**Kick-off: pneumatic wine press with a closed drum**

Our mid-size wineries press white grapes in closed drums so that the juice meets little air. They want one machine that takes whole bunches from above or pumped mash, presses with compressed air, breaks up the cake by turning, and empties itself. It runs day and night for about six weeks, then stands for months. We plan 20 a year.

**Capacity**
- Drum of at least 11,500 litres, carrying 11,500 kg.
- At least 1.3 bar on the cake.
- Able to turn and break up a stuck cake of 5,000 kg.
- Pips, about 3 mm across, stay in the drum.
- At least 400 litres of juice caught below the drum.

**Room and transport**
- At most 6.6 m long in use.
- Nothing, standing or turning, higher than 3.1 m.
- Empty mass at most 4.5 t, for the customers' cranes.
- It travels by ordinary lorry: 2.55 m wide at most, with detachable items removed.

**Connections**
- Customers' loading chute, 700 × 500 mm.
- Mash line DIN 11851 DN125; washing line DIN 11851 DN100; juice hose G3.
- 400 V, 50 Hz, three phases, 32 A inlet. The press itself may draw 15 kW. It also feeds and switches the customer's mash pump, which draws up to 9 A through a 16 A plug.

**Surroundings and safety**
- Wet floor, daily hosing, fruit acid, sulphite and hot caustic wash. Everything that touches juice must be fit for food.
- Opening a guard stops the drum. An emergency stop is in reach along both long sides of the drum.

**Cost**
- Works cost of €60,000 or less. With 20 a year, special tooling has little to be spread over.

Processes and suppliers are open.

The designer's answer:

**1. What the brief loads**

- Pressure: I design for 1.5 bar, with the relief valve at 1.6 bar. Drawing the air out again adds a vacuum, limited to 0.3 bar.
- Weight: the drum below holds about 13,000 kg when full. With 2,050 kg of its own (estimate), each bearing carries 15,050 × 9.81 / 2 = 74 kN.
- Torque: a half-drum cake has its centre 0.424 m off the axis. Stuck at 90°, 5,000 kg needs 5,000 × 9.81 × 0.424 = 20.8 kN·m.

**2. A drum sized by the lorry**

Guards and their clearance take about 225 mm a side beyond the drum's inside. A 2.2 m drum would make the press 2.65 m wide, over the limit. A 1.8 m drum of 11,500 L gives a press of about 6.3 m, which passes the 6.6 m limit as soon as a service door swings open. I take 2.0 m inside, a 3.5 m shell and two dished heads: 12,800 L in a press 5.93 m long.

The wall is 5 mm stainless 304. Hoop stress is only 0.15 × 1,000 / 5 = 30 MPa, so vacuum decides. By the thin-cylinder formula a 3 mm shell buckles near 0.26 bar, below the vacuum relief setting; 5 mm holds to about 0.9 bar. The shell is three rolled courses, and the hatch's opening lies wholly in the middle one.

**3. Half membrane, half drain**

A central bag would need drains all round and would hang under the hatch. Instead a 1.2 mm coated-fabric membrane lines one half, and nine rows of folded channels line the other, two to a row. Their slots are 2 mm wide, to hold back pips. Each row ends in a DN50 outlet into a curved collector above the pan.

Clamp strips and 232 M10 screws hold the membrane's edge. Air enters through a duct with 68 holes along the shell, so the membrane can't close its own way out.

**4. A hatch that slides**

A leaf hinged on its long side is about 750 mm across. Upright, it would reach about 3.4 m. A sliding leaf keeps the standing height at 2.72 m and the turning height at 2.76 m. The opening is 800 × 600 mm. An 870 mm stroke leaves the leaf 18 mm clear of it.

- At 1.6 bar the air inside the seal pushes with 812 × 612 × 0.16 = 80 kN, and the inflated seal adds about 11 kN.
- Hooks under the flange hold the leaf on both sides. Each 12 mm side bar takes 45 kN at 23.5 mm from its middle, over 884 mm: 50 MPa bending plus 4 MPa tension.
- Polyethylene liners run dry. The seal lies 1 mm below the leaf while it slides, then inflates.
- The opening interrupts 0.15 × 1,000 × 892 = 134 kN of hoop force. A neck of 100 × 20 bars and a 5 mm doubler lead it round.

**5. Turning from a small gearbox**

A gearbox on the drum's shaft would need 25 kN·m and would block the end where air enters. A 4,000 N·m planetary gearbox with a chain from 15 to 98 teeth gives 4,000 × 98/15 × 0.96 = 25 kN·m at 1 rpm, from a 3 kW brake motor. This is the cheaper unit, and it leaves the hub free for the rotary union.

The chain pulls 25,000 / 0.594 = 42 kN, against a breaking load of 225 kN.

**6. Two end frames and two beams**

Spherical roller bearings forgive a welded frame's errors. The drive end locates the drum; the inlet end floats. The left cross head, 300 × 200 × 8, spans 1,660 mm: 74,000 × 1,660 / 4 over 526,000 mm³ is about 60 MPa. On the right, a post under the bearing also carries the motor plate, so about half of the chain's pull closes through it.

Legs are folded channels closed by a plate. The beams bolt on.

**7. Juice, guards and air**

The pan slides between the left legs and holds about 1.31 × 1.65 × 0.225 m = 485 L to its rim. The two flaps beside the collector carry aprons, so juice runs over the sill and drip lip into the pan.

Each side has a fixed guard between two flaps. Each flap has a safety sensor. So has each hood door of the machinery, since the drum would otherwise turn on behind an open door: the sensor sits in the leg and faces a 4 mm plate on the door's hinge barrel. Two stop cords run along each side.

Compressor, vacuum pump and cabinet stand in a housing at the drive end. The controller must never run the compressor and the vacuum pump together, which keeps the demand down.

**8. Making twenty a year**

- Cross heads and beams: sawn from rectangular tube.
- Shell, legs, guards and covers: laser cut, then folded or rolled on ordinary tools, and TIG welded. Flat blanks and straight bends follow from this.
- Hatch flange: milled after welding, because welding would pull its slideways and seal groove out of true.
- Bearing housings: one iron casting serves both ends, machined.
- Hubs, ports and bearing covers: turned. Chain wheel: cut from plate, turned and milled.
- Membrane: cut, its ends stretched over a block, seams high-frequency welded.
- Stainless parts are passivated; clamp strips and channels are electropolished.
- Bought: dished heads, bearings, seals, gear motor, chain, hatch cylinder, rotary union, pumps, valves, gas struts, switchgear.

**9. Order of assembly**

1. Weld the drum, with the channels in before the heads; mill the hatch flange; passivate.
2. Pass the membrane and strips in through the hatch and bolt them down.
3. Fit cylinder, leaf, stops and valve box; pressure test.
4. Fit chain wheel, bearings and housings to the drum.
5. Bolt the beams between the end frames, lower the drum in and bolt the housings down.
6. Fit gear motor, chain, inlet and pan.
7. Fit fixed guards, pumps, deck and cabinet.
8. Fit flaps, cords and keypad; wire, fit the covers and test.

**10. Check against the brief**

| Target | Verdict |
|---|---|
| 11,500 L | Met: 12,800 L |
| 11,500 kg | Met by calculation: sized for 13,000 kg |
| 1.3 bar | Missed until the hatch neck is strengthened; 1.5 bar by design, to be proved by pressure test |
| Stuck cake of 5,000 kg | Not shown: 20.8 of 25 kN·m if it fills half the drum; a denser cake centred 0.51 m out takes all 25. Its shape and the gearbox's short-time torque must be settled |
| Pips stay in | Met: slots, and the gap between channels, are 2 mm |
| 400 L of juice | Met: about 485 L |
| 6.6 m long | Met but for service: 5.93 m shut, up to 6.45 m with the pan flap open or a hood door swinging; both at once need 6.94 m, a miss: a lock must let only one open, or the buyer must exempt service; to be checked again with the mash inlet's valve on |
| 3.1 m high | Met: 2.76 m turning |
| 4.5 t | 4,025 kg estimated; to be weighed |
| 2.55 m on the lorry | Met: about 2.45 m, with keypad and holder off (2.72 m with them) |
| Chute 700 × 500 | Met: 800 × 600 |
| DN125, DN100, G3 | Met: threads Rd 160 × 1/4, Rd 130 × 1/4, G3 |
| 15 kW, 32 A inlet | 12.8 kW estimated; to be measured. With the mash pump, 14.5 + 6.4 + 1.5 + 0.5 + 9 = 31.9 A, only 0.1 A under the limit: the controller must keep it and the compressor apart |
| Mash pump | Met: switched 16 A socket on a 10 A circuit, at the inlet end |
| Washing and food contact | Missed: IP54 stands no hosing, and caustic attacks the aluminium hatch cylinder; jet-proof motors and a stainless cylinder, or covers, are needed. Juice meets stainless, seals and coated fabric; food grade still to be specified for hatch seal, gaskets, plugs and membrane; membrane life in caustic to be tested |
| Guards and stops | Missed: an arm reaches the turning drum over the side guards, and the mash inlet has no locked valve. Interlocks on the four side flaps, the pan flap and the two hood doors, and four cords; bolted guards have no interlock; stopping to be tested |
| Empties itself | Not shown: four vanes lead the cake to the open hatch; to be tested |
| Six weeks day and night, months idle | Not shown: life of chain, membrane and compressor, and care in storage, to be worked out |
| €60,000 | Not costed; quotes and hours needed before release. Served by folded sheet, bought heads, the small gearbox and one housing casting |

**Trade-offs, and what must change**

- The hatch neck's corners may reach 190 MPa at 1.5 bar (estimate, to be tested with strain gauges). That is close to the yield of 304, and a pressure test goes higher. Heavier neck bars or a thicker doubler, still to be calculated, must bring the corners within pressure-vessel limits at test pressure; they use up part of the 475 kg left under 4.5 t. The model below still lacks this and other changes that hold up its release: higher side guards, the inlet valve, protection from hosing and caustic, a stronger chain or a torque limit, and the lock between pan flap and hood doors unless the buyer exempts service.
- The guards end 1,657 mm above the floor, so an arm can reach over them toward the turning drum. The upper cord runs there, but a cord keeps no arm out. Over the legs, 1,456 mm high, an arm reaches the drum as well. The side guards must rise, with the upper cord kept on their outside, until they meet the reach distances of ISO 13857; the height, and how to close the gaps over the legs, have to be worked out with the chute in place.
- At the drive's 40 kN·m peak the chain has a factor of only 3.3. A stronger chain or a torque limit must raise it.
- A new membrane means 232 screws, undone through the hatch.
- The press has no valve of its own on the mash inlet; it counts on one in the feed line. Uncoupling that line at 1.5 bar could throw mash at the operator, so the inlet must get a shut-off valve that stays locked until the drum is vented, with a switch that lets air in only while it is shut. Its lock, its length and its support on the inlet bracket still have to be worked out.

design.py (build123d, millimetres) builds the pieces and their assembly, and ends with product, the parts list, where each made piece names the folder of its shop programs. Its other words: bodies: what moves as one, the first standing still; joins: how the copies of a body hold; joints: a tree, each at 0 in the pose drawn; stops: copies that meet at the end of a range; loops: pins that close a linkage; couples: gears, screws, belts and cables; cables: drawn only; order: each copy with the way it comes from, and how far; show: about six seconds of the product at work; yearly: how many are made in a year; spec: the ratings, loads, sizes and flows of such a product; drives: what moves each axis; tools: tool points with their payload; harnesses: wires and cables with their ends, holds and runs, cut to length. Part 1 of 8:

FILE: design.py
from functools import cache
from math import acos, asin, atan2, cos, degrees, hypot, pi, radians, sin, sqrt, tan

from build123d import *


# ---- Drum. x counts from its middle; angles count from the top toward the front (-y).
AXIS_Z = 1612
DRUM_R = 1000  # inside
WALL = 5
SHELL_HALF, MIDDLE_HALF = 1750, 500  # no plate is wide enough for the shell: three courses with their seams ground flush
HEAD_FLANGE, KNUCKLE_R, CROWN_R = 35, 200, 2000  # torispherical head, DIN 28011
GIRTH_BEVEL = 2.5  # the seam between head and shell
SKIRT_R, SKIRT_T, SKIRT_END = 505, 10, 2272
DISC_T, GUSSET_T, HAND_HOLE_R, HAND_HOLE_D, HAND_HOLES = 20, 12, 300, 160, 6
HUB_D, HUB_START, HUB_END, NOSE_D = 180, 2170, 2545, 150
INLET_BORE, AIR_BORE = 125, 50
REGISTER_H, UNION_SPIGOT_D, THREAD_RELIEF = 4, 62, 6  # registers of chain wheel and rotary union
DAIRY_ENDS = {100: (130, 20, 104, 114, 6), 125: (160, 28, 130, 142, 7)}  # DIN 11851 by bore: Rd thread, its length; gasket inside, outside, high
DAIRY_PITCH, GASKET_SQUEEZE = 6.35, 1
PILOT_ANGLE, PILOT_R, PILOT_PORT_X = -35, 45, 2335  # hatch air through the drive hub
PILOT_HOLE, PILOT_COUNTERBORE = (11, 215), (14, 110)  # diameter and depth
LIFT_ANGLE, LIFT_R, LIFT_W, LIFT_PAD_T, LIFT_EYE_T = 41, 850, 100, 20, 10
LIFT_BOLTS = [(u, v) for u in (-24, 24) for v in (-30, 30)]
CLEAN_X, CLEAN_ANGLE, CLEAN_TOP = -1500, -91.5, 1060
VANE_XS, VANE_T, VANE_HALF, VANE_H, VANE_RAMP = (850, 1400), 6, 350, 100, 200
VANE_ROD_D, VANE_BEND_R = 20, 200
AIR_DUCT_ANGLE, AIR_DUCT_HALF, AIR_DUCT_W, AIR_DUCT_H, AIR_DUCT_T = 90, 1700, 70, 55, 3  # along the shell, behind the membrane
AIR_HOLE_D, AIR_HOLE_PITCH, AIR_PIPE_D, AIR_PIPE_T, AIR_PIPE_BEND, AIR_PIPE_X = 10, 50, 40, 1.5, 100, 2210

# ---- Membrane and its clamps. The cap nuts are set in food-grade sealant.
CLAMP_ANGLE, CLAMP_PITCH, CLAMP_HOLE = 25.5, 50, 11
BACKING_W, BACKING_T = 25, 3
MEMBRANE_T, MEMBRANE_HEM = 1.2, 20
STRIP_W, STRIP_T, STRIP_EDGE_R, STRIP_HOLES = 30, 6, 2.5, 14
BOW_R, BOW_SCREWS, BOW_PAST = 150, 8, 6  # the clamp line goes round the hubs
PORT_GUARD_R, PORT_GUARD_TOP_R, PORT_GUARD_H, PORT_GUARD_T, PORT_GUARD_BEND = 110, 60, 25, 2, 8

# ---- Drain channels and juice collector
CHANNEL_ANGLES = [-24 - 15 * k for k in range(9)]
CHANNEL_L, CHANNEL_HALF, CHANNEL_RIDGE, CHANNEL_TOP, CHANNEL_T = 1680, 40, 11, 953, 1.5
SLOT_W, SLOT_L, SLOT_PITCH = 2, 32, 24
CLEAT_X, CLEAT_L, CLEAT_W, CLEAT_T = 560, 200, 20, 12
OUTLET_D, OUTLET_T, OUTLET_R, OUTLET_END, BULKHEAD_T = 53, 1.5, 972, -2005, 4  # tube DN50, DIN 11850
SLEEVE_T, SLEEVE_GRIP = 4, 25
COLLECTOR_X, COLLECTOR_RADII, COLLECTOR_ARC, COLLECTOR_T = (-2184, -2104), (962, 1064), (-151, -17), 2
COLLECTOR_PORT_R, SPOUT_D = 1004, 50  # the spouts take plugs DN50, as the ports do
STAY_R, STAY_D, STAY_INSET = 1040, 10, 1.2
STAY_PAD_L, STAY_PAD_W, STAY_PAD_T = 70, 30, 3

# ---- Hatch. Heights count from the drum's axis.
HATCH_L, HATCH_W, HATCH_CORNER, HATCH_TRAVEL = 800, 600, 50, 870
NECK_X, NECK_Y = 446, 330
NECK_T, NECK_H, NECK_EDGE_R = 20, 100, 6  # flat bar with round edges; it leads the shell's hoop force round the opening
DOUBLER_X, DOUBLER_ANGLE, DOUBLER_T = 580, 21, 5
FLANGE_X, FLANGE_Y, FLANGE_Z, FLANGE_T = 452, 360, 1006, 12
SEAL_W, SEAL_H, SEAL_LAND, GROOVE_DEPTH, SEAL_STEM_Y = 16, 10, 6, 7, -240
RAIL_WEB_X, RAIL_WEB_T, RAIL_WEB_HOLE, RAIL_ROOT_R, RAIL_TIE_X = (570, 1230), 10, (105, 972, 25), 12, 725
LEAF_Z, LEAF_T, LEAF_Y, RIB_T, SIDE_BAR_T = 1022, 8, 365, 10, 12
HOOK_Y, HOOK_Z, HOOK_T = 335, 989, 12
LINER_LIFT, LINER_SIDE_PLAY, LINER_END_PLAY = 0.8, 1.5, 2  # the ends leave the polyethylene room to swell in hot water
LINER_PIN_D, LINER_PIN_L, LINER_PIN_Y = 8, 14, 350  # holds the liner in its middle
EAVES_Z, RIDGE_Z, LEAF_COVER_T = 1082, 1106.5, 1.5
RIB_XS = [160 * k - 400 for k in range(6)]
CYLINDER_R, CYLINDER_SIDE, CYLINDER_L, ROD_OUT, EYE_OUT, EYE_W = 1080, 65, 1006, 37, 27, 32  # ISO 15552, 50 x 900
CYLINDER_LUG_T, CYLINDER_LUG_HOLE, CYLINDER_GROOVE = 12, 12.5, 27
LIMIT_VALVE_L, PISTON_FROM_REAR = 36, 54
BOX_ANGLE, BOX_X, BOX_L, BOX_W, BOX_TOP, BOX_POST_Y, BOX_STUD_X = 32.7, 1125, 500, 170, 1085, 60, 140

# ---- Main bearings 23032
BEARING_X, BEARING_BORE, BEARING_D, BEARING_W, BEARING_GRIP = 2420, 160, 240, 60, 0.03
HOUSING_BACK, HOUSING_FRONT, HOUSING_R, SEAT_HALF, COVER_T, LIP_SEAL_W = -55, 62, 148, 35, 18, 15
HOUSING_BOLTS = [(s, y) for s in (-26, 32) for y in (-195, 195)]
HOUSING_FOOT, PAD_T, COVER_SCREW_R, RACE_R = 35, 16, 133, 112
HOUSING_FOOT_HALF, HOUSING_TOP, HOUSING_RIB_T, PAD_KERB = 230, 154, 14, 4
INLET_X, INLET_FLANGE_X, INLET_END, INLET_BOLT_R, INLET_FLANGE_T, INLET_SPIGOT_H, INLET_NECK_D = 2512, 2552, 2616, 112, 14, 10, 140
INLET_FLANGE_R, INLET_BRACKET_T, INLET_SEAL_X, INLET_GAP, INLET_SPACER_D, INLET_SPACER_T = 124, 6, 2525, 1, 16, 2.5
CIRCLIP_D, CIRCLIP_W, CIRCLIP_T, CIRCLIP_GROOVE_W = 183, 5, 2.5, 2.7  # flat-wire snap ring SB for a bore of 180

# ---- Chain drive, ISO 606 24B-1 in the heavy series
PITCH, ROLLER_D, TOOTH_W, WHEEL_TEETH, PINION_TEETH = 38.1, 25.4, 24, 98, 15
WHEEL_BORE_R, WHEEL_PLAY, WHEEL_BOLT_R, WHEEL_BOLTS = 430, 0.4, 462, 12
PINION_Y, PINION_Z, SHAFT_D = -452, 620, 80
SPLINE_D, SPLINE_MODULE, SPLINE_TEETH, SPLINE_PLAY = 70, 3, 22, 0.04  # DIN 5480 70 x 3 x 22
GEARBOX_BOLTS = [(u, v) for u in (-125, 125) for v in (-125, 125)]
MOTOR_PLATE_T, MOTOR_PLATE_HALF, TAKE_UP, GEARBOX_HALF, GEARBOX_DROP = 20, 190, (-45, 20), 160, 50
SENSOR_R, SENSOR_ANGLE, SENSOR_X, SENSOR_GAP = 400, -106, 2305, 4

# ---- Frame
FRAME_Y, FRAME_TOP, LEG_T, FOOT_T, CAP_T = 1000, 1456, 5, 8, 5
NUT_PLATE_T, VENT_D, DUCT_Y, DUCT_D = 15, 6, 920, 36  # cables run through the legs and the front beam
LEFT_X, LEFT_W, LEFT_D = -2280, 300, 170  # inner face, width and depth of the legs
RIGHT_X, RIGHT_W, RIGHT_D = 2345, 200, 120
CROSS_H, CROSS_T, TUBE_T = 200, 8, 3
DIAPHRAGM_T, DIAPHRAGM_PLAY, PLUG_WELD_D, PLUG_WELD_Z = 20, 0.5, 25, 55
BEAM_Y, BEAM_Z, BEAM_W, BEAM_H, BEAM_T, BEAM_PLATE_T, BEAM_PLATE_H = 912, 508, 80, 200, 6, 12, 292
BEAM_BOLTS = [(972, z) for z in (-126, -61, 61, 126)] + [(905, z) for z in (-126, 126)]
RAIL_X, RAIL_Z, RAIL_W, RAIL_H, RAIL_T, POST_YS = 2380, 125, 60, 80, 4, (0, 450)
LASH_L, LASH_H, LASH_INSET = 92, 73, 75

# ---- Side guards
GUARD_Y, GUARD_TOP, GUARD_KNEE, GUARD_T = 1225, 1657, 1350, 1.5
FACET_W, FACET_TURN, FACETS = 118, 7.5, 7
DRIP_LIP, APRON_TIP, APRON_DAM, SILL_LAP, SILL_LIP = (801, 590), (890, 772), 24, 22, (897, 757)  # juice runs from flap to apron, sill, drip lip and pan
FLAP_TUBE_W, FLAP_TUBE_H, FLAP_TUBE_T, FLAP_TUBE_Z = 20, 80, 2, 1443
GUARD_BEND_R, CREASE_R = 3, 50  # in a die of 20; a crease this shallow stays wide
GUARD_MIDDLE_HALF, CHEEK_T, GUARD_RIB_T, FLAP_GAP = 760, 4, 5, 4
PIVOT_Y, PIVOT_Z, FLAP_OPEN = 1188, 1612, 75
FLAP_HEAD = [(1207, 1636), (1207, 1593), (GUARD_Y, 1563)]
FLAP_SCREW_XS, FLAP_ODD_SCREW_X = (-600, 0, 600), 343
CHEEK_BOLTS = [(965, 682), (920, 1000), (920, 1400)]
BRACKET_BOLTS = [(915, 636), (915, 692)]
STRUT_TOP, STRUT_FOOT, STRUT_OUT, STRUT_EYE = (1178, 1442), (990, 826), 21, 12
HANDLE_X, HANDLE_W, HANDLE_H, HANDLE_D, HANDLE_R, HANDLE_SCREW_OUT = 500, 218, 92, 14, 62, 20
HANDLE_BAR_W, HANDLE_BAR_T = 25, 5
UPPER_CORD, CORD_POST_BOLT, LOWER_CORD_OUT, TENSIONER_L = (1192, 1720), (1192, 1642), 62, 205
SWITCH_X, SWITCH_H, SWITCH_NOSE, SWITCH_SCREWS = 2276, 38, 120, [(24, -13), (24, 13)]
GUARD_SENSOR_AT, GUARD_SENSOR_D, GUARD_SENSOR_L, GUARD_SENSOR_HEAD = (925, 781), 18, 45, 2
PAN_SENSOR_AT, PAN_TARGET_W, PAN_TARGET_GAP = (848, 400), 18, 2
HOOD_SENSOR_AT, HOOD_TARGET_L, HOOD_TARGET_W, HOOD_TARGET_T = (925, 860), 54, 30, 4
GUARD_BOX_AT, GUARD_BOX_SIZE, GUARD_BOX_PITCH, FLOOR_TIE_YS = (2582, -574), (36, 232, 30), 24, (-820, -330, 50, 450, 820)

# ---- Juice pan and the left end
PAN_X, PAN_Y, PAN_FLOOR, PAN_RIM, PAN_TOP, PAN_T = (-2560, -1245), 825, (102, 78), 317, 460, 2
PAN_BOLT_XS, PAN_BOLT_Z, PAN_OUTLET, SPLASH_SCREW = (-2180, -1350), 440, (-1920, 737), (-1270, 342)
PAN_SIDE_OUTLET_Z = 134  # the pump's hose takes the place of the plug at the rear; the socket in the floor drains the pan for washing
PANEL_Y, PANEL_OUT, PANEL_Z, PANEL_T = 860, 35, (945, 1340), 1.5
PANEL_SCREWS = [(y, z) for y in (-844, 844) for z in (985, 1300)]
PAN_FLAP_Z, PAN_FLAP_DEPTH, PAN_FLAP_PIVOT = (310, 933), 29, (-2599, 917)
SOCKET_AT, SIGNAL_SOCKET_YS = (-708, 1162), (-610, -555)

# ---- Shrouds
SHROUD_T, SHROUD_HOLE_R, SHROUD_FOOT_T = 2, 542, 3
LEFT_ARCH_R, LEFT_ARCH_Z, LEFT_FACE_X, LEFT_FACE_SLOPE, WINDOW_Y, WINDOW_Z = 675, 1510, -2532, 5.3, 250, 1805
RIGHT_ARCH_R, RIGHT_ARCH_Z, RIGHT_SHROUD_X = 716, 1556, 2175
RIGHT_ARCH_CROWN = 4  # a flat between its two rolled quarters
PROW_X, PROW_Z, PROW_HALF, PROW_RAKE, PROW_SWEEP, CHIN_IN = 2895, 1535, 40, 29.7, 24.4, 24

# ---- Machinery housing
HOUSING_PLAN = [(2996, 990), (3132, 868), (3213, 740)]
SKIN_T, SKIN_BENDS, LOWER_Z, SHOULDER = 2, (6, 12), (103, 726), 34
DECK_PLAN, DECK_Z, DECK_H, DECK_T = [(2980, 986), (3173, 787)], 806, 43, 3
HOOD_Z, HOOD_LEAN, HOOD_BROW_Z, HOOD_HINGE, HOOD_JOGGLE = (809, 1452), 136, 1385, (2561, 974), (2596, 2619)
SWITCH_AT, SWITCH_HOLE_D, HOOD_BUFFER, BARREL_D = (2812, 1254), 120, (2581, 1420), 22
HOOD_OPEN, PAN_FLAP_OPEN, SWITCH_COLLAR_L, HINGE_PIN_HOLE, BUFFER_STEM_D = 101, 100, 125, 10.2, 6
FLOOR_Z, FLOOR_T, ARM_Y, ARM_L, ARM_W, ARM_H, JOIST_XS = 172, 4, 925, 420, 40, 60, (2615, 2945)
COVER_POST_Y, COVER_SCREW_ZS, LOCK_Y, LOCK_UP = 600, (230, 660), 50, 52

# ---- Air plant
AIR_X, MANIFOLD_Z, MANIFOLD_Y, MANIFOLD_SIDE, VALVE_YS = 2675, 1220, (-70, 700), 80, (0, 330, 600)
PIPE_D, NIPPLE_L, VALVE_L, HOSE_T, HOSE_GRIP = 60, 60, 170, 5, 40
AIR_VALVES, BALL_R, BALL_Z, STEM_D, STEM_END = ("suction", "inlet", "vent"), 40, -65, 16, 110
RELIEF_Y, TRANSMITTER_Y, GAUGE_Y, PUMP_PORT_Z, MOUNT_H = 470, 200, 620, 660, 30
PUMP_BRANCH_Z, PUMP_BRANCH_L, UNION_NUT_DEPTH = 585, 55, 20
COOLER_AT, COOLER_D, COOLER_SLOT, COOLER_SLOT_PITCH = (380, 387), 220, 8, 11  # where the compressor's fan blows out through the back wall
PUMP_FEET = {"Compressor": [(x, y) for x in (2630, 2930) for y in (220, 780)],
             "Vacuum pump": [(x, y) for x in (2780, 2940) for y in (-250, -10)],
             "Auxiliary compressor": [(2790, -830), (2680, -510), (2900, -510)]}

# ---- Electrics
CABINET_X, CABINET_Y, CABINET_H, CABINET_T = (2680, 2930), (-850, -150), 560, 1.5
DIN_RAIL_ZS, DIN_RAIL_L, DUCT_ZS = (110, 280, 470), 360, (185, 375)  # above the cabinet's floor
KEYPAD_AT, KEYPAD_TILT, KEYPAD_W, KEYPAD_L, KEYPAD_D, KEYPAD_T = (2307, -1403, 1369), 30, 218, 372, 76, 1.5
FASCIA_W, FASCIA_L, FASCIA_Y, FASCIA_T = 178, 282, -20, 2
FOIL_T, KEY_MAT_T, KEY_MAT_RIM, LID_GASKET_T, LID_GASKET_W = 0.3, 0.8, 5, 2, 8
KEYS = [(25 * i - 50, y) for i in range(5) for y in (36, 13, -10, -33, -60)] + [(50, 74)]
DISPLAY_AT, DISPLAY_SIZE, BUTTONS, KEYPAD_LOCK_Y = (-18, 74), (76, 26), [(-44, -119), (28, -119)], 152
BOARD_POSTS = [(x, y) for x in (-72, 72) for y in (-78, 102)]
KEYPAD_PEGS, HOLDER_BOLTS = [(75, 120), (75, -60)], [(1150, 1300), (1150, 1390)]
KEYPAD_GLAND, BUTTON_DEPTH, SELECTOR_DEPTH, SIGNAL_SOCKET_DEPTH = (70, -140), 44, 20, 30

# ---- Ways of cables and air lines
GUARD_DUCT_Y, GUARD_DUCT_ZS, LEG_GLAND, FLAP_GROMMET_D = 955, (650, 1330), (2385, 1230), 10  # up through the right legs
CHEEK_RAIL_AT, CHEEK_RAIL_SLOPE, RIB_TIES = (1024, 1485), 54, [(-1, 60), (-1, 180), (0, 90), (1, 110)]  # ties: facet, and how far down it
SADDLE_L, SADDLE_H, SADDLE_FOOT, SADDLE_T, TIE_SLOT, TIE_HOLE, TIE_PITCH = 24, 14, 28, 1.5, (8, 4), 6.5, 130
RUNG_PITCH, RUNGS, RUNG_W, LADDER_T, LANE_PITCH, LANE_COUNT = 150, 12, 18, 3, 17.5, 16
SUPPLY_INLET_AT, INLET_PAD_T, EARTH_STUD_AT, RING_T = (780, 620), 5, (2830, -722), 1
VALVE_TERMINAL_AT, DECK_GROMMET_Y, GROMMET_HOLE_X, FITTING_L, THROTTLE_L, GLAND_L = (2800, 180), 15, 8, 16, 28, 22
AIR_LINE_X, SEAL_LINE_X, AIR_LINE_D = 1550, 800, 6  # the hatch's lines cross the clamp row between two nuts
TORQUE_ARM_TIE, LINE_CLIP_X = (2607, 24), 700  # they are held on the torque arm and on the cylinder
LINE_RAIL_T, LINE_RAIL_H, SHELL_TIES, HEAD_TIES = 5, 12, range(-27, 23, 7), range(475, 0, -115)  # ties: drum angles, and lengths from the girth weld

# ---- Standard fasteners: across flats, head height, nut height
HEX = {3: (5.5, 2, 2.4), 5: (8, 3.5, 4.7), 6: (10, 4, 5.2), 8: (13, 5.3, 6.8), 10: (16, 6.4, 8.4), 12: (18, 7.5, 10.8), 16: (24, 10, 14.8), 20: (30, 12.5, 18)}
BUTTON_HEAD = {3: (5.7, 1.65, 2), 4: (7.6, 2.2, 2.5), 5: (9.5, 2.75, 3), 6: (10.5, 3.3, 4), 8: (14, 4.4, 5), 10: (17.5, 5.5, 6)}  # across, high, key
CAP_HEAD = {4: (7, 3), 5: (8.5, 4), 6: (10, 5), 8: (13, 6)}  # across, key
CLINCH = {4: (5.4, 7.9, 2), 5: (6.4, 8.7, 2), 6: (8.7, 11, 4)}  # shank, across, high
G_EIGHTH, G_QUARTER, G1, G2, G3 = 9.73, 13.16, 33.25, 59.61, 87.88  # pipe threads, ISO 228
PANEL_HOLE, BOARD_T = 22.5, 1.6

# ---- Sizes that follow
SHELL_R = DRUM_R + WALL
KNUCKLE_X = SHELL_HALF + HEAD_FLANGE
CROWN_ARC = asin((DRUM_R - KNUCKLE_R) / (CROWN_R - KNUCKLE_R))
CROWN_X = KNUCKLE_X - (CROWN_R - KNUCKLE_R) * cos(CROWN_ARC)  # centre of the crown's sphere
KNUCKLE_END = HEAD_FLANGE + KNUCKLE_R * (pi / 2 - CROWN_ARC)  # along the inside, from the girth weld
CLAMP_XS = [CLAMP_PITCH * (k + 0.5) - SHELL_HALF for k in range(2 * SHELL_HALF // CLAMP_PITCH)]
AIR_HOLE_XS = [AIR_HOLE_PITCH * (k + 0.5) - AIR_DUCT_HALF for k in range(2 * AIR_DUCT_HALF // AIR_HOLE_PITCH)]
CHANNEL_END = CHANNEL_L + 2
FLANGE_TOP, RAIL_END = FLANGE_Z + FLANGE_T, FLANGE_X + HATCH_TRAVEL
LEAF_X, LEAF_SIDE = FLANGE_X - RIB_T, LEAF_Y + SIDE_BAR_T
ROD_X = HATCH_TRAVEL - LEAF_X
CYLINDER_PIN_X = ROD_X + ROD_OUT + CYLINDER_L + EYE_OUT
CENTRE_H = AXIS_Z - FRAME_TOP - PAD_T
LEFT_OUT, RIGHT_OUT = LEFT_X - LEFT_W, RIGHT_X + RIGHT_W
MID_X, SPAN = (LEFT_X + RIGHT_X) / 2, RIGHT_X - LEFT_X
BAY_L = SPAN / 2 - CHEEK_T - GUARD_MIDDLE_HALF
BAY_X = GUARD_MIDDLE_HALF + BAY_L / 2
FLAP_L = BAY_L - 2 * FLAP_GAP
MOTOR_PLATE_X = RAIL_X - RAIL_W / 2
GEARBOX_X = MOTOR_PLATE_X + MOTOR_PLATE_T
PANEL_X = LEFT_OUT - PANEL_OUT
SHROUD_Z = FRAME_TOP + SHROUD_FOOT_T
HOUSING_END = HOUSING_PLAN[-1][0]
FACET_POINTS = [(GUARD_Y - FACET_W * sum(sin(radians(FACET_TURN * i)) for i in range(k + 1)),
                 GUARD_KNEE - FACET_W * sum(cos(radians(FACET_TURN * i)) for i in range(1, k + 1))) for k in range(FACETS + 1)]

X, Y, Z = Vector(1, 0, 0), Vector(0, 1, 0), Vector(0, 0, 1)
SIDES = (-1, 1)  # front and rear, or left and right
CUT, KEEP = Mode.SUBTRACT, Mode.INTERSECT
ON_BASE, UNDER_TOP = (Align.CENTER, Align.CENTER, Align.MIN), (Align.CENTER, Align.CENTER, Align.MAX)


# ======================================================================== Sketches and features used throughout
def spot(point, way, across=None):
    """A place whose z points along way."""
    return Plane(origin=point, x_dir=across, z_dir=way).location


def rounded_edges(points, closed):
    """Lines through (u, v) or (u, v, corner radius)."""
    corners, runs = [Vector(p[0], p[1]) for p in points], []
    for k, (point, here) in enumerate(zip(points, corners)):
        if len(point) < 3:
            runs.append([here])
            continue
        back, on = (corners[k - 1] - here).normalized(), (corners[(k + 1) % len(points)] - here).normalized()
        half, r = acos(back.dot(on)) / 2, point[2]
        runs.append([here + back * (r / tan(half)), here + (back + on).normalized() * (r / sin(half) - r), here + on * (r / tan(half))])
    edges = []
    for run, following in zip(runs, runs[1:] + runs[:closed]):
        if len(run) == 3:
            edges.append(Edge.make_three_point_arc(*run))
        if (following[0] - run[-1]).length > 1e-6:
            edges.append(Edge.make_line(run[-1], following[0]))
    return edges


def outline(points, plane=Plane.XY):
    """A sketch from corner points, each with a radius if it has one."""
    if sum(a[0] * b[1] - a[1] * b[0] for a, b in zip(points, points[1:] + points[:1])) < 0:
        points = points[::-1]
    return plane * Face(Wire(rounded_edges(points, True)))


def symmetric(half):
    """Corner points followed by their mirror images about u = 0."""
    return half + [(-p[0], *p[1:]) for p in reversed(half) if p[0]]


def beside(points, distance):
    """The line through points, moved to its left."""
    corners = [Vector(p[0], p[1]) for p in points]
    normals = [Z.cross(b - a).normalized() for a, b in zip(corners, corners[1:])]
    moved = [c + (m + n) * (distance / (1 + m.dot(n))) for c, m, n in zip(corners, normals[:1] + normals, normals + normals[-1:])]
    return [(p.X, p.Y) for p in moved]


def bend_radius(t):
    """Inside radius on the brake."""
    return t if t < 3 else {3: 5, 4: 6.5, 5: 8, 6: 12}[t]


def bent_section(points, t, plane=Plane.XY, radius=None, crease=None):
    """Section of a folded sheet: one face runs through points, the metal lies to its left (t < 0: right). crease: radius of folds under 10 degrees."""
    near, far = list(points), beside(points, t)
    for k in range(1, len(points) - 1):
        a, b, c = (Vector(*p) for p in points[k - 1:k + 2])
        outer = (b - a).cross(c - b).Z * t > 0
        r = crease if crease and (b - a).get_angle(c - b) < 10 else radius or bend_radius(abs(t))
        near[k], far[k] = (*near[k], r + abs(t) * outer), (*far[k], r + abs(t) * (not outer))
    return outline(near + far[::-1], plane)


def fold(facets, t, inside, radii=None):
    """Sheet from flat outer faces, bent along each edge that two share; the metal lies toward the point inside. radii: of level and upright bends."""
    facets = [[Vector(p) for p in facet] for facet in facets]
    faces = [Face(Wire.make_polygon(facet)) for facet in facets]
    inward = [f.normal_at() * (1 if f.normal_at().dot(Vector(inside) - f.center()) > 0 else -1) for f in faces]
    setbacks, bends = [[0] * len(facet) for facet in facets], []
    for i, first in enumerate(facets):
        for j, second in enumerate(facets[:i]):
            for m in range(len(first)):
                for n in range(len(second)):
                    if first[m] in (second[n], second[n - 1]) and first[m - 1] in (second[n], second[n - 1]):
                        r = radii[abs((first[m] - first[m - 1]).Z) > 1] if radii else bend_radius(t)
                        radius = r + t if (faces[j].center() - first[m]).dot(inward[i]) > 0 else -r
                        setbacks[i][m] = setbacks[j][n] = abs(radius) * tan(acos(inward[i].dot(inward[j])) / 2)
                        bends.append((i, m, j, n, radius))
    flats = []
    for facet, backs in zip(facets, setbacks):
        normal = sum((a.cross(b) for a, b in zip(facet, facet[1:] + facet[:1])), Vector()).normalized()
        ways = [(p - facet[k - 1]).normalized() for k, p in enumerate(facet)]
        flats.append([p + (on * here - way * there) / way.cross(on).dot(normal)
                      for p, way, on, here, there in zip(facet, ways, ways[1:] + ways[:1], backs, backs[1:] + backs[:1])])
    for flat, way in zip(flats, inward):
        extrude(Face(Wire.make_polygon(flat)), t, dir=way)
    corners = [p for flat, backs in zip(flats, setbacks) for p, here, there in zip(flat, backs, backs[1:] + backs[:1]) if here and there]
    for i, m, j, n, radius in bends:  # a bend is relieved where it meets another
        along, root = inward[i].cross(inward[j]).normalized(), flats[i][m]
        _, start, end, _ = sorted((p - root).dot(along) for p in (root, flats[i][m - 1], flats[j][n], flats[j][n - 1]))
        a, b, deep = root + along * start, root + along * end, inward[i] * t
        a, b = (p + along * (sense * t * any((p - corner).length < 4 * t for corner in corners)) for p, sense in ((a, 1), (b, -1)))
        revolve(Face(Wire.make_polygon([a, b, b + deep, a + deep])), Axis(root + inward[i] * radius, along), inward[i].get_angle(inward[j]))


def flanges(corners, edges, reach, gap):
    """Faces folded from the numbered edges of a flat, reach away; neighbours stop gap short of their shared corner."""
    corners, out = [Vector(p) for p in corners], []
    for k in edges:
        a, b = corners[k], corners[(k + 1) % len(corners)]
        way, root = (b - a).normalized(), reach.normalized() * (3 * gap)
        start = [a + way * gap + reach, a + way * gap + root] if (k - 1) % len(corners) in edges else [a + reach]
        end = [b - way * gap + root, b - way * gap + reach] if (k + 1) % len(corners) in edges else [b + reach]
        out.append([a, b, *end, *start])
    return out


def block(x, y, z, mode=Mode.ADD):
    """A box between two values on each axis."""
    with Locations((min(x), min(y), min(z))):
        Box(*(abs(b - a) for a, b in (x, y, z)), align=Align.MIN, mode=mode)


def boss(places, d, height, mode=Mode.ADD):
    """A cylinder up from each place."""
    with Locations(*places):
        Cylinder(d / 2, height, align=ON_BASE, mode=mode)


def drill(places, d, depth):
    """A hole down from each place."""
    with Locations(*places):
        Cylinder(d / 2, depth, align=UNDER_TOP, mode=CUT)


def stub(places, d, length):
    """A cylinder that ends at each place."""
    with Locations(*places):
        Cylinder(d / 2, length, align=UNDER_TOP)


def pierce(places, d, reach=30):
    """A hole through whatever lies within reach of each place."""
    with Locations(*places):
        Cylinder(d / 2, 2 * reach, mode=CUT)


def turn(profile, mode=Mode.ADD):
    """A round body about z from (radius, z) points."""
    revolve(outline(profile, Plane.XZ), Axis.Z, mode=mode)


def hexagon(flats, z0, z1, mode=Mode.ADD):
    extrude(outline([polar(flats / sqrt(3), 60 * k) for k in range(6)], Plane.XY.offset(z0)), z1 - z0, mode=mode)


def oblong(w, h, r=0, at=(0, 0)):
    """Corner points of a rectangle."""
    return [(at[0] + i * w / 2, at[1] + j * h / 2, *([r] if r else [])) for i, j in ((-1, -1), (1, -1), (1, 1), (-1, 1))]


def hollow_section(w, h, wall, length, plane):
    """Rectangular tube, centred on the plane."""
    extrude(outline(oblong(w, h, 2 * wall), plane), length / 2, both=True)
    extrude(outline(oblong(w - 2 * wall, h - 2 * wall, wall), plane), length / 2, both=True, mode=CUT)


def bent_rod(points, d, plane, wall=0):
    """A rod through these points, or a tube if it has a wall."""
    path = plane * Wire(rounded_edges(points, False))
    start = Plane(path @ 0, z_dir=path % 0)
    sweep(Face(Wire.make_circle(d / 2, start), [Wire.make_circle(d / 2 - wall, start)] if wall else []), path)


def polar(r, angle):
    return r * cos(radians(angle)), r * sin(radians(angle))


def push_in_ports(places):
    """Fittings for the air lines, with their mouths at these places."""
    stub(places, 2 * AIR_LINE_D, FITTING_L + 2)
    drill(places, AIR_LINE_D - 2, FITTING_L)


def unit_gland(place):
    """A bought unit's own cable gland, with its mouth at this place."""
    stub([place], 22, GLAND_L + 1)


@cache
def make_ring(outside, bore, length):
    """Any plain tube, washer or sleeve, from z = 0."""
    with BuildPart() as part:
        turn([(bore / 2, 0), (outside / 2, 0), (outside / 2, length), (bore / 2, length)])
    return part.part


# ======================================================================== Standard fasteners, stainless A2
@cache
def make_hex_bolt(d, length):
    with BuildPart() as part:
        hexagon(HEX[d][0], 0, HEX[d][1])
        Cylinder(d / 2, length, align=UNDER_TOP)
    return part.part


@cache
def make_button_screw(d, length):
    across, high, key = BUTTON_HEAD[d]
    with BuildPart() as part:
        turn([(0, -length), (d / 2, -length), (d / 2, 0), (across / 2, 0), (0.45 * across, 0.4 * high), (0.22 * across, high), (0, high)])
        hexagon(key * 0.9, 0.4 * high, high, CUT)
    return part.part


@cache
def make_cap_screw(d, length):
    with BuildPart() as part:
        Cylinder(CAP_HEAD[d][0] / 2, d, align=ON_BASE)
        Cylinder(d / 2, length, align=UNDER_TOP)
        hexagon(CAP_HEAD[d][1], d / 2, d, CUT)
    return part.part


@cache
def make_nut(d, height=None):
    with BuildPart() as part:
        hexagon(HEX[d][0], 0, height or HEX[d][2])
        pierce([(0, 0)], d)
    return part.part


@cache
def make_dome_nut(d):
    r = 0.475 * HEX[d][0]
    with BuildPart() as part:
        hexagon(HEX[d][0], 0, 0.8 * d)
        turn([(0, 0.8 * d), (r, 0.8 * d), (r, 2 * d, r - 1), (0, 2 * d)])
        boss([(0, 0)], d, 1.2 * d, CUT)
    return part.part


@cache
def make_stud(d, length):
    with BuildPart() as part:
        Cylinder(d / 2, length, align=UNDER_TOP)
    return part.part


# ======================================================================== Drum
def on_drum(angle=0, x=0, r=0):
    """A place on the drum, with z pointing away from its axis."""
    return Pos(0, 0, AXIS_Z) * Rot(angle, 0, 0) * Pos(x, 0, r)


def round_drum(r, angle):
    """(y, z) from the drum's axis."""
    return polar(r, 90 + angle)


def crown_x(r, out=0):
    """Where the head's inside, or a face so far outside it, lies at radius r."""
    return CROWN_X + sqrt((CROWN_R + out) ** 2 - r ** 2)


def run_to(r):
    """Length along the inside of a head from the girth weld to radius r."""
    return KNUCKLE_END + CROWN_R * (CROWN_ARC - asin(r / CROWN_R))


def meridian(run, out=0):
    """(x, radius) so far along the inside of a head, and so far outside it."""
    if run <= HEAD_FLANGE:
        return SHELL_HALF + run, DRUM_R + out
    if run <= KNUCKLE_END:
        a = (run - HEAD_FLANGE) / KNUCKLE_R
        return KNUCKLE_X + (KNUCKLE_R + out) * sin(a), DRUM_R - KNUCKLE_R + (KNUCKLE_R + out) * cos(a)
    a = CROWN_ARC - (run - KNUCKLE_END) / CROWN_R
    return CROWN_X + (CROWN_R + out) * cos(a), (CROWN_R + out) * sin(a)


def on_end(end, angle=CLAMP_ANGLE):
    """Frame of the pieces at one end of the drum: z out along the axis from its middle, x toward that drum angle."""
    return spot((0, 0, AXIS_Z), X * end, (0, *round_drum(1, angle)))


def on_head(run, bearing, out=0):
    """A place on a head in that frame, with z along the outward normal and x toward the rim."""
    (z, r), (z1, r1) = meridian(run, out), meridian(run, out + 1)
    return Rot(0, 0, bearing) * spot((r, 0, z), (r1 - r, 0, z1 - z), (z1 - z, 0, r - r1))


def head_section(inner, outer, start, stop):
    """A band that follows the head's flange, knuckle and crown."""
    with BuildSketch(Plane.XZ) as sketch:
        with BuildLine():
            for out in (inner, outer):
                runs = (start, HEAD_FLANGE, KNUCKLE_END / 2, KNUCKLE_END, (KNUCKLE_END + stop) / 2, stop)
                points = [meridian(run, out)[::-1] for run in runs]
                Line(*points[:2])
                ThreePointArc(*points[1:4])
                ThreePointArc(*points[3:])
            for run in (start, stop):
                Line(meridian(run, inner)[::-1], meridian(run, outer)[::-1])
        make_face()
    return sketch.sketch


def drum_sector(radii, angles, x):
    """Sketch of part of a ring about the drum's axis."""
    with BuildSketch(Plane.YZ.offset(x)) as sketch:
        with BuildLine():
            for r in radii:
                CenterArc((0, 0), r, 90 + angles[0], angles[1] - angles[0])
            for angle in angles:
                Line(*(round_drum(r, angle) for r in radii))
        make_face()
    return sketch.sketch


HEAD_RUNS = [run for run in range(CLAMP_PITCH // 2, int(run_to(BOW_R + STRIP_W)), CLAMP_PITCH) if abs(run - run_to(SKIRT_R)) > CLAMP_PITCH / 2]
BOW_BEARINGS = [-180 * k / (BOW_SCREWS - 1) for k in range(BOW_SCREWS)]
HEAD_CLAMPS = [(run, bearing) for bearing in (0, 180) for run in HEAD_RUNS] + [(run_to(BOW_R), bearing) for bearing in BOW_BEARINGS]
GUSSET_BEARINGS = [side * 180 * k / (BOW_SCREWS - 1) for side in SIDES for k in (1.5, 3.5, 5.5)]
CLAMP_ROWS = (CLAMP_ANGLE, CLAMP_ANGLE + 180)
COURSE_X, COURSE_HALF = (SHELL_HALF + MIDDLE_HALF) / 2, (SHELL_HALF - MIDDLE_HALF) / 2


def shell_course(middle, half):
    """A rolled course with its two rows of clamp holes and its row of air holes; the long seam lies behind the membrane."""
    revolve(outline(oblong(2 * half, WALL, at=(0, -DRUM_R - WALL / 2)), Plane.XZ), Axis.X)
    pierce([Rot(row, 0, 0) * Pos(x - middle, 0, DRUM_R) for row in CLAMP_ROWS for x in CLAMP_XS if abs(x - middle) < half], CLAMP_HOLE)
    pierce([Rot(AIR_DUCT_ANGLE, 0, 0) * Pos(x - middle, 0, DRUM_R) for x in AIR_HOLE_XS if abs(x - middle) < half], AIR_HOLE_D)


def hatch_opening(r):
    """Cuts the way for the hatch's neck through a rolled plate of that inside radius."""
    edge = degrees(asin(NECK_Y / r))
    extrude(drum_sector((r - WALL, SHELL_R + WALL), (-edge, edge), 0), NECK_X, both=True, mode=CUT)


def make_middle_course():
    with BuildPart() as part:
        shell_course(0, MIDDLE_HALF)
        hatch_opening(DRUM_R)
    return part.part


def make_left_course():
    with BuildPart() as part:
        shell_course(-COURSE_X, COURSE_HALF)
        pierce([Rot(CLEAN_ANGLE, 0, 0) * Pos(CLEAN_X + COURSE_X, 0, DRUM_R)], 104)  # cleaning port
    return part.part


def make_right_course():
    with BuildPart() as part:
        shell_course(COURSE_X, COURSE_HALF)
    return part.part


def dished_head(end):
    revolve(head_section(0, WALL, 0, run_to(HUB_D / 2)).rotate(Axis.Z, 90 * end), Axis.Z)
    bevel = outline([(SHELL_R - GIRTH_BEVEL, SHELL_HALF), (SHELL_R + GIRTH_BEVEL, SHELL_HALF), (SHELL_R + GIRTH_BEVEL, SHELL_HALF + 2 * GIRTH_BEVEL)], Plane.XZ)
    revolve(bevel.rotate(Axis.Z, 90 * end), Axis.Z, mode=CUT)
    pierce([on_head(*clamp) for clamp in HEAD_CLAMPS], CLAMP_HOLE, 2 * WALL)


def make_left_head():
    with BuildPart() as part:
        dished_head(-1)
        boss([(*polar(OUTLET_R, CLAMP_ANGLE - angle), SHELL_HALF) for angle in CHANNEL_ANGLES], OUTLET_D, 250, CUT)
    return part.part


def make_right_head():
    with BuildPart() as part:
        dished_head(1)
    return part.part


SKIRT_VENT_X = crown_x(SKIRT_R - SKIRT_T, WALL) + 30


def make_skirt():
    inner = SKIRT_R - SKIRT_T
    start = crown_x(inner, WALL)
    with BuildPart() as part:
        turn([(inner, start), (SKIRT_R, start), (SKIRT_R, SKIRT_END), (inner, SKIRT_END)])
        pierce([spot((-SKIRT_R, 0, SKIRT_VENT_X), X)], 25)  # vent, and way of the hatch's air lines
        notch = [outline(oblong((AIR_PIPE_D + 8) * r / SKIRT_R, 2 * AIR_PIPE_D + 24, AIR_PIPE_D / 2, (0, start)), Plane.YZ.offset(-r)) for r in (inner - SKIRT_T, SKIRT_R + SKIRT_T)]
        loft([face.rotate(Axis.Z, AIR_DUCT_ANGLE - PILOT_ANGLE) for face in notch], ruled=True, mode=CUT)  # drain, and way of the air pipe
    return part.part


def hub_disc():
    Cylinder(SKIRT_R - SKIRT_T, DISC_T, align=UNDER_TOP)
    pierce([(0, 0)], HUB_D)
    pierce(PolarLocations(HAND_HOLE_R, HAND_HOLES).locations, HAND_HOLE_D)  # to the clamp nuts between the gussets


WHEEL_BOLT_POINTS = [polar(WHEEL_BOLT_R, 360 * (k + 0.5) / WHEEL_BOLTS) for k in range(WHEEL_BOLTS)]
REGISTER = [(WHEEL_BORE_R - WHEEL_PLAY / 2, 0), (WHEEL_BORE_R - WHEEL_PLAY / 2, REGISTER_H - 1), (WHEEL_BORE_R - 1, REGISTER_H)]  # centres the chain wheel


def make_left_disc():
    with BuildPart() as part:
        hub_disc()
    return part.part


def make_right_disc():
    with BuildPart() as part:
        turn([(0, 0), *REGISTER, (0, REGISTER_H)])
        hub_disc()
        pierce(WHEEL_BOLT_POINTS, 16)  # M16
    return part.part


def make_gusset():
    inner, outer, top = HUB_D / 2, SKIRT_R - SKIRT_T - 0.1, SKIRT_END - DISC_T
    with BuildPart() as part:
        with BuildSketch(Plane.XZ):
            with BuildLine():
                foot = ThreePointArc(*[(r, crown_x(r, WALL)) for r in (inner, SKIRT_R / 2, outer)])
                Polyline(foot @ 1, (outer, top), (inner, top), foot @ 0)
            make_face()
        extrude(amount=GUSSET_T / 2, both=True)
    return part.part


HUB_SHOULDER, SEAT_END, HUB_THREAD_END = BEARING_X - BEARING_W / 2, BEARING_X + BEARING_W / 2 - 3, BEARING_X + HOUSING_FRONT - 2


def hub_outline():
    """Seal land, shoulder with its grinding relief, bearing seat 160 m6, relief and thread M160 x 3, and the nose; land, thread and nose have a lead-in."""
    land, seat, crest, nose = HUB_D / 2, (BEARING_BORE + BEARING_GRIP) / 2, BEARING_BORE / 2, NOSE_D / 2
    return [(land - 2, HUB_START), (land, HUB_START + 2), (land, HUB_SHOULDER - 4), (land - 1.5, HUB_SHOULDER),
            (crest - 0.4, HUB_SHOULDER), (crest - 0.4, HUB_SHOULDER + 3), (seat, HUB_SHOULDER + 3), (seat, SEAT_END),
            (crest - 2.2, SEAT_END), (crest - 2.2, SEAT_END + THREAD_RELIEF), (crest, SEAT_END + THREAD_RELIEF), (crest, HUB_THREAD_END - 2), (crest - 2, HUB_THREAD_END),
            (nose, HUB_THREAD_END), (nose, HUB_END - 4), (nose - 1.5, HUB_END)]


def hub_bore(bore):
    return [(bore / 2 + 2, HUB_START), (bore / 2, HUB_START + 2), (bore / 2, HUB_END - 1), (bore / 2 + 1, HUB_END)]


def hub(bore):
    turn(hub_outline() + hub_bore(bore)[::-1])


def make_inlet_hub():
    with BuildPart() as part:
        hub(INLET_BORE)
    return part.part


UNION_SCREWS = [polar(63, 45 - PILOT_ANGLE + 90 * k) for k in range(4)]
HATCH_LINES, PILOT_BEARINGS, PILOT_PORT_DEPTH = ("open", "shut", "sealed"), (-30, 0, 30), HUB_D / 2 - PILOT_R
AIR_PIPE_PORT = Rot(0, 0, AIR_DUCT_ANGLE - PILOT_ANGLE) * spot((HUB_D / 2, 0, AIR_PIPE_X), X)
PILOT_MOUTHS = [(*polar(PILOT_R, a), HUB_END) for a in PILOT_BEARINGS]
PILOT_PORTS = [Rot(0, 0, a) * spot((HUB_D / 2, 0, PILOT_PORT_X), X) for a in PILOT_BEARINGS]


def make_drive_hub():
    with BuildPart() as part:
        hub(AIR_BORE)
        drill([(*p, HUB_END) for p in UNION_SCREWS], 8, 20)  # M8
        drill(PILOT_MOUTHS, *PILOT_HOLE)
        drill(PILOT_MOUTHS, *PILOT_COUNTERBORE)
        drill(PILOT_PORTS, 7, PILOT_PORT_DEPTH)
        drill(PILOT_PORTS, G_EIGHTH, 10)  # G1/8
        drill([(0, 0, HUB_END)], UNION_SPIGOT_D, REGISTER_H + 1)
        drill([AIR_PIPE_PORT], AIR_PIPE_D, HUB_D / 2)
    return part.part


def make_lifting_pad():
    with BuildPart() as part:
        Box(90, LIFT_W, LIFT_PAD_T, align=ON_BASE)
        pierce(LIFT_BOLTS, 12)  # M12
    return part.part


def make_lifting_eye():
    with BuildPart() as part:
        extrude(outline([(-45, -LIFT_W / 2, 6), (150, -LIFT_W / 2, 35), (150, LIFT_W / 2, 35), (-45, LIFT_W / 2, 6)]), LIFT_EYE_T)
        pierce(LIFT_BOLTS, 13.5)
        pierce([(100, 0)], 50)
    return part.part


def dairy_end(bore, z):
    """Threaded end DIN 11851 with its face at z, from the start of the thread round to the bore."""
    rd, length, inner, outer, high = DAIRY_ENDS[bore]
    floor = z - high + GASKET_SQUEEZE
    return [(rd / 2, z - length), (rd / 2, z - 2), (rd / 2 - 3.5, z), (outer / 2, z), (outer / 2, floor), (inner / 2, floor), (inner / 2, z), (bore / 2, z)]


def make_dairy_gasket(bore):
    """z = 0 on the face of the threaded end."""
    _, _, inner, outer, high = DAIRY_ENDS[bore]
    floor, crown = GASKET_SQUEEZE - high, (outer - inner) / 4 - 0.1
    with BuildPart() as part:
        turn([(inner / 2, floor), (outer / 2, floor), (outer / 2, GASKET_SQUEEZE, crown), (inner / 2, GASKET_SQUEEZE, crown)])
    return part.part


def make_cleaning_port():
    """DN100, Rd 130 x 1/4."""
    foot = DRUM_R - 2 - CLEAN_TOP
    with BuildPart() as part:
        end = dairy_end(100, 0)
        turn([(50, foot), (52, foot), (52, -30), (60, end[0][1]), *end])
    return part.part


def make_blank_nut(thread, outside, depth):
    """Slotted blank nut, DIN 11851; z = 0 on the face that it shuts."""
    with BuildPart() as part:
        turn([(0, 0), (thread / 2, 0), (thread / 2, -depth), (outside / 2, -depth), (outside / 2, 7), (outside / 2 - 3, 10), (0, 10)])
        with PolarLocations(outside / 2, 6):
            Box(8, 14, 4 * depth, mode=CUT)
    return part.part


VANE_ROD_END = sqrt((DRUM_R - VANE_ROD_D / 2) ** 2 - VANE_HALF ** 2 / 2)
VANE_LINE = symmetric([(-VANE_HALF, VANE_ROD_END), (VANE_RAMP - VANE_HALF, DRUM_R - VANE_H + VANE_ROD_D / 2, VANE_BEND_R)])


def make_vane():
    """Stands at 45 degrees to the axis, so that its foot is an ellipse. Both ends run out on the shell."""
    first, *crest, last = beside(VANE_LINE, VANE_ROD_D / 2)
    with BuildPart() as part:
        with BuildSketch(Plane.XZ):
            add(outline([first, *[(*p, VANE_BEND_R - VANE_ROD_D / 2) for p in crest], last, (last[0], SHELL_R), (first[0], SHELL_R)]))
            Rectangle(2 * (VANE_HALF - VANE_ROD_D), 2 * SHELL_R, mode=KEEP)
            for side in SIDES:
                with Locations((side * VANE_T / 2, 0)):
                    Ellipse(DRUM_R * sqrt(2), DRUM_R, mode=KEEP)
        extrude(amount=VANE_T / 2, both=True)
    return part.part


def make_vane_rod():
    """The round edge that the membrane lies on; its ends are blended into the shell by the weld."""
    with BuildPart() as part:
        bent_rod(VANE_LINE, VANE_ROD_D, Plane.XZ)
    return part.part


AIR_DUCT_FOOT = sqrt(SHELL_R ** 2 - (AIR_DUCT_W / 2 - AIR_DUCT_T) ** 2)
AIR_PIPE_R = SHELL_R + AIR_DUCT_H / 2
AIR_PIPE_LINE = [(HUB_D / 2 - 10, AIR_PIPE_X), (200, AIR_PIPE_X, AIR_PIPE_BEND), (740, 2085, AIR_PIPE_BEND), (AIR_PIPE_R, 1915, AIR_PIPE_BEND),
                 (AIR_PIPE_R, AIR_DUCT_HALF + AIR_DUCT_T)]  # (radius, x)


def make_air_duct():
    """Welded over a row of holes in the shell: air is drawn off along the whole drum, wherever the membrane lands first."""
    with BuildPart() as part:
        extrude(bent_section(symmetric([(AIR_DUCT_W / 2, AIR_DUCT_FOOT), (AIR_DUCT_W / 2, SHELL_R + AIR_DUCT_H)]), AIR_DUCT_T, Plane.YZ), AIR_DUCT_HALF, both=True)
    return part.part


def air_duct_end():
    with BuildSketch(Plane.YZ) as sketch:
        add(outline(symmetric([(AIR_DUCT_W / 2, DRUM_R), (AIR_DUCT_W / 2, SHELL_R + AIR_DUCT_H, bend_radius(AIR_DUCT_T) + AIR_DUCT_T)])))
        Circle(SHELL_R, mode=CUT)
    extrude(sketch.sketch, AIR_DUCT_T, dir=X)


def make_air_duct_cap():
    with BuildPart() as part:
        air_duct_end()
    return part.part


def make_air_duct_mouth():
    with BuildPart() as part:
        air_duct_end()
        pierce([spot((0, 0, AIR_PIPE_R), X)], AIR_PIPE_D - 2 * AIR_PIPE_T)
    return part.part


def make_air_pipe():
    """From the drive hub's bore, through the skirt and over the head, to the duct."""
    with BuildPart() as part:
        bent_rod(AIR_PIPE_LINE, AIR_PIPE_D, Plane.XZ, AIR_PIPE_T)
    return part.part


# ======================================================================== Membrane
def make_backing_strip():
    with BuildPart() as part:
        Box(2 * SHELL_HALF, BACKING_W, BACKING_T, align=ON_BASE)
        pierce([(x, 0) for x in CLAMP_XS], CLAMP_HOLE)
    return part.part


HEM_ANGLE = degrees(asin(MEMBRANE_HEM / DRUM_R))
NOTCH_RUNS = {end: run_to(BOW_R - end * MEMBRANE_HEM) for end in SIDES}

# Panels and hems are seamed by high-frequency welding; the seams' laps are drawn as butts
def make_membrane_body():
    with BuildPart() as part:
        extrude(drum_sector((DRUM_R - MEMBRANE_T, DRUM_R), (-HEM_ANGLE, 180 + HEM_ANGLE), 0), SHELL_HALF, both=True)
        pierce([(x, 0, side * DRUM_R) for side in SIDES for x in CLAMP_XS], CLAMP_HOLE)
    return part.part


def make_head_hem():
    """An end's edge, under a head strip and the tip of the clamp bow."""
    with BuildPart() as part:
        extrude(head_section(-MEMBRANE_T, 0, 0, NOTCH_RUNS[1] + MEMBRANE_HEM), MEMBRANE_HEM, both=True)
        pierce([(0, 0, crown_x(BOW_R))], 2 * (BOW_R - MEMBRANE_HEM))
        pierce([on_head(run, bearing) for run, bearing in HEAD_CLAMPS if bearing == 0], CLAMP_HOLE, WALL)
    return part.part


def tongue_line(out):
    """(radius, x) from the clamp bow over the port guard."""
    top = crown_x(PORT_GUARD_R) - PORT_GUARD_H + out
    return [meridian(NOTCH_RUNS[1], out)[::-1], (PORT_GUARD_TOP_R + 5, top), (0, top)]


def membrane_end(side):
    """Half a head between its hems, notched round the hub."""
    revolve(head_section(-MEMBRANE_T, 0, 0, NOTCH_RUNS[side]).rotate(Axis.Z, -90 * side), Axis.Z)
    split(bisect_by=Plane((0, side * MEMBRANE_HEM, 0), z_dir=Y * side))


def make_left_membrane_end():
    """The inlet opens through its notch, on the fruit's side."""
    with BuildPart() as part:
        membrane_end(-1)
    return part.part


def make_right_membrane_end():
    with BuildPart() as part:
        membrane_end(1)
    return part.part


def make_membrane_tongue():
    """Seamed into the right end's notch; it covers the air port, which opens behind it."""
    with BuildPart() as part:
        turn(tongue_line(0) + tongue_line(-MEMBRANE_T)[::-1])
    return part.part


def hem_line(out):
    return [meridian(run_to(BOW_R + k * MEMBRANE_HEM), out)[::-1] for k in (1, 0, -1)]


def make_bow_hem():
    """Under a clamp bow: the edge of the left end's notch, and of the tongue's free half."""
    with BuildPart() as part:
        turn(hem_line(0) + hem_line(-MEMBRANE_T)[::-1])
        split(bisect_by=Plane.XZ.offset(MEMBRANE_HEM))
        pierce([on_head(run_to(BOW_R), bearing) for bearing in BOW_BEARINGS], CLAMP_HOLE, WALL)
    return part.part


def make_clamp_strip():
    with BuildPart() as part:
        extrude(outline(oblong(STRIP_W, STRIP_T, STRIP_EDGE_R, (0, -STRIP_T / 2)), Plane.YZ), STRIP_HOLES * CLAMP_PITCH / 2 - 1, both=True)
        pierce(GridLocations(CLAMP_PITCH, 0, STRIP_HOLES, 1).locations, CLAMP_HOLE)
    return part.part


def make_head_strip():
    with BuildPart() as part:
        extrude(head_section(-MEMBRANE_T - STRIP_T, -MEMBRANE_T, 1, run_to(BOW_R + STRIP_W / 2 + 2)), STRIP_W / 2, both=True)
        pierce([on_head(run, 0) for run in HEAD_RUNS], CLAMP_HOLE)
    return part.part


BOW_SEAT = on_head(run_to(BOW_R), 0, -MEMBRANE_T - STRIP_T / 2)


def make_clamp_bow():
    section = BOW_SEAT * outline([(u - v * BOW_R / CROWN_R, v) for u, v in oblong(STRIP_W, STRIP_T)], Plane.XZ)
    with BuildPart() as part:
        revolve(section.rotate(Axis.Z, 180 - BOW_PAST), Axis.Z, 180 + 2 * BOW_PAST)
        pierce([on_head(run_to(BOW_R), bearing) for bearing in BOW_BEARINGS], CLAMP_HOLE)
    return part.part


PORT_GUARD_LINE = [(0, PORT_GUARD_T - PORT_GUARD_H), (PORT_GUARD_TOP_R, PORT_GUARD_T - PORT_GUARD_H),
                   *[(r, crown_x(r) - crown_x(PORT_GUARD_R)) for r in (PORT_GUARD_R - 4, PORT_GUARD_R + 10)]]


def make_port_guard():
    flank = Vector(PORT_GUARD_H, 0, PORT_GUARD_TOP_R - PORT_GUARD_R)
    with BuildPart() as part:
        revolve(bent_section(PORT_GUARD_LINE, -PORT_GUARD_T, Plane.XZ, PORT_GUARD_BEND), Axis.Z)
        pierce([Rot(0, 0, 20 * k + 10) * spot(((PORT_GUARD_R + PORT_GUARD_TOP_R) / 2, 0, -PORT_GUARD_H / 2), flank) for k in range(18)], 12, 8)
        pierce([(*polar(36, 40 * k + 20), -PORT_GUARD_H) for k in range(9)], 12, 8)
    return part.part


# ======================================================================== Drain channels and collector
CHANNEL_FOOT = sqrt(DRUM_R ** 2 - CHANNEL_HALF ** 2) - CHANNEL_T / 2
CHANNEL_POINTS = symmetric([(-CHANNEL_HALF, CHANNEL_FOOT), (-CHANNEL_RIDGE, CHANNEL_TOP)])
COLLECTOR_PORTS = [round_drum(COLLECTOR_PORT_R, angle) for angle in CHANNEL_ANGLES]
COLLECTOR_W = COLLECTOR_X[1] - COLLECTOR_X[0]
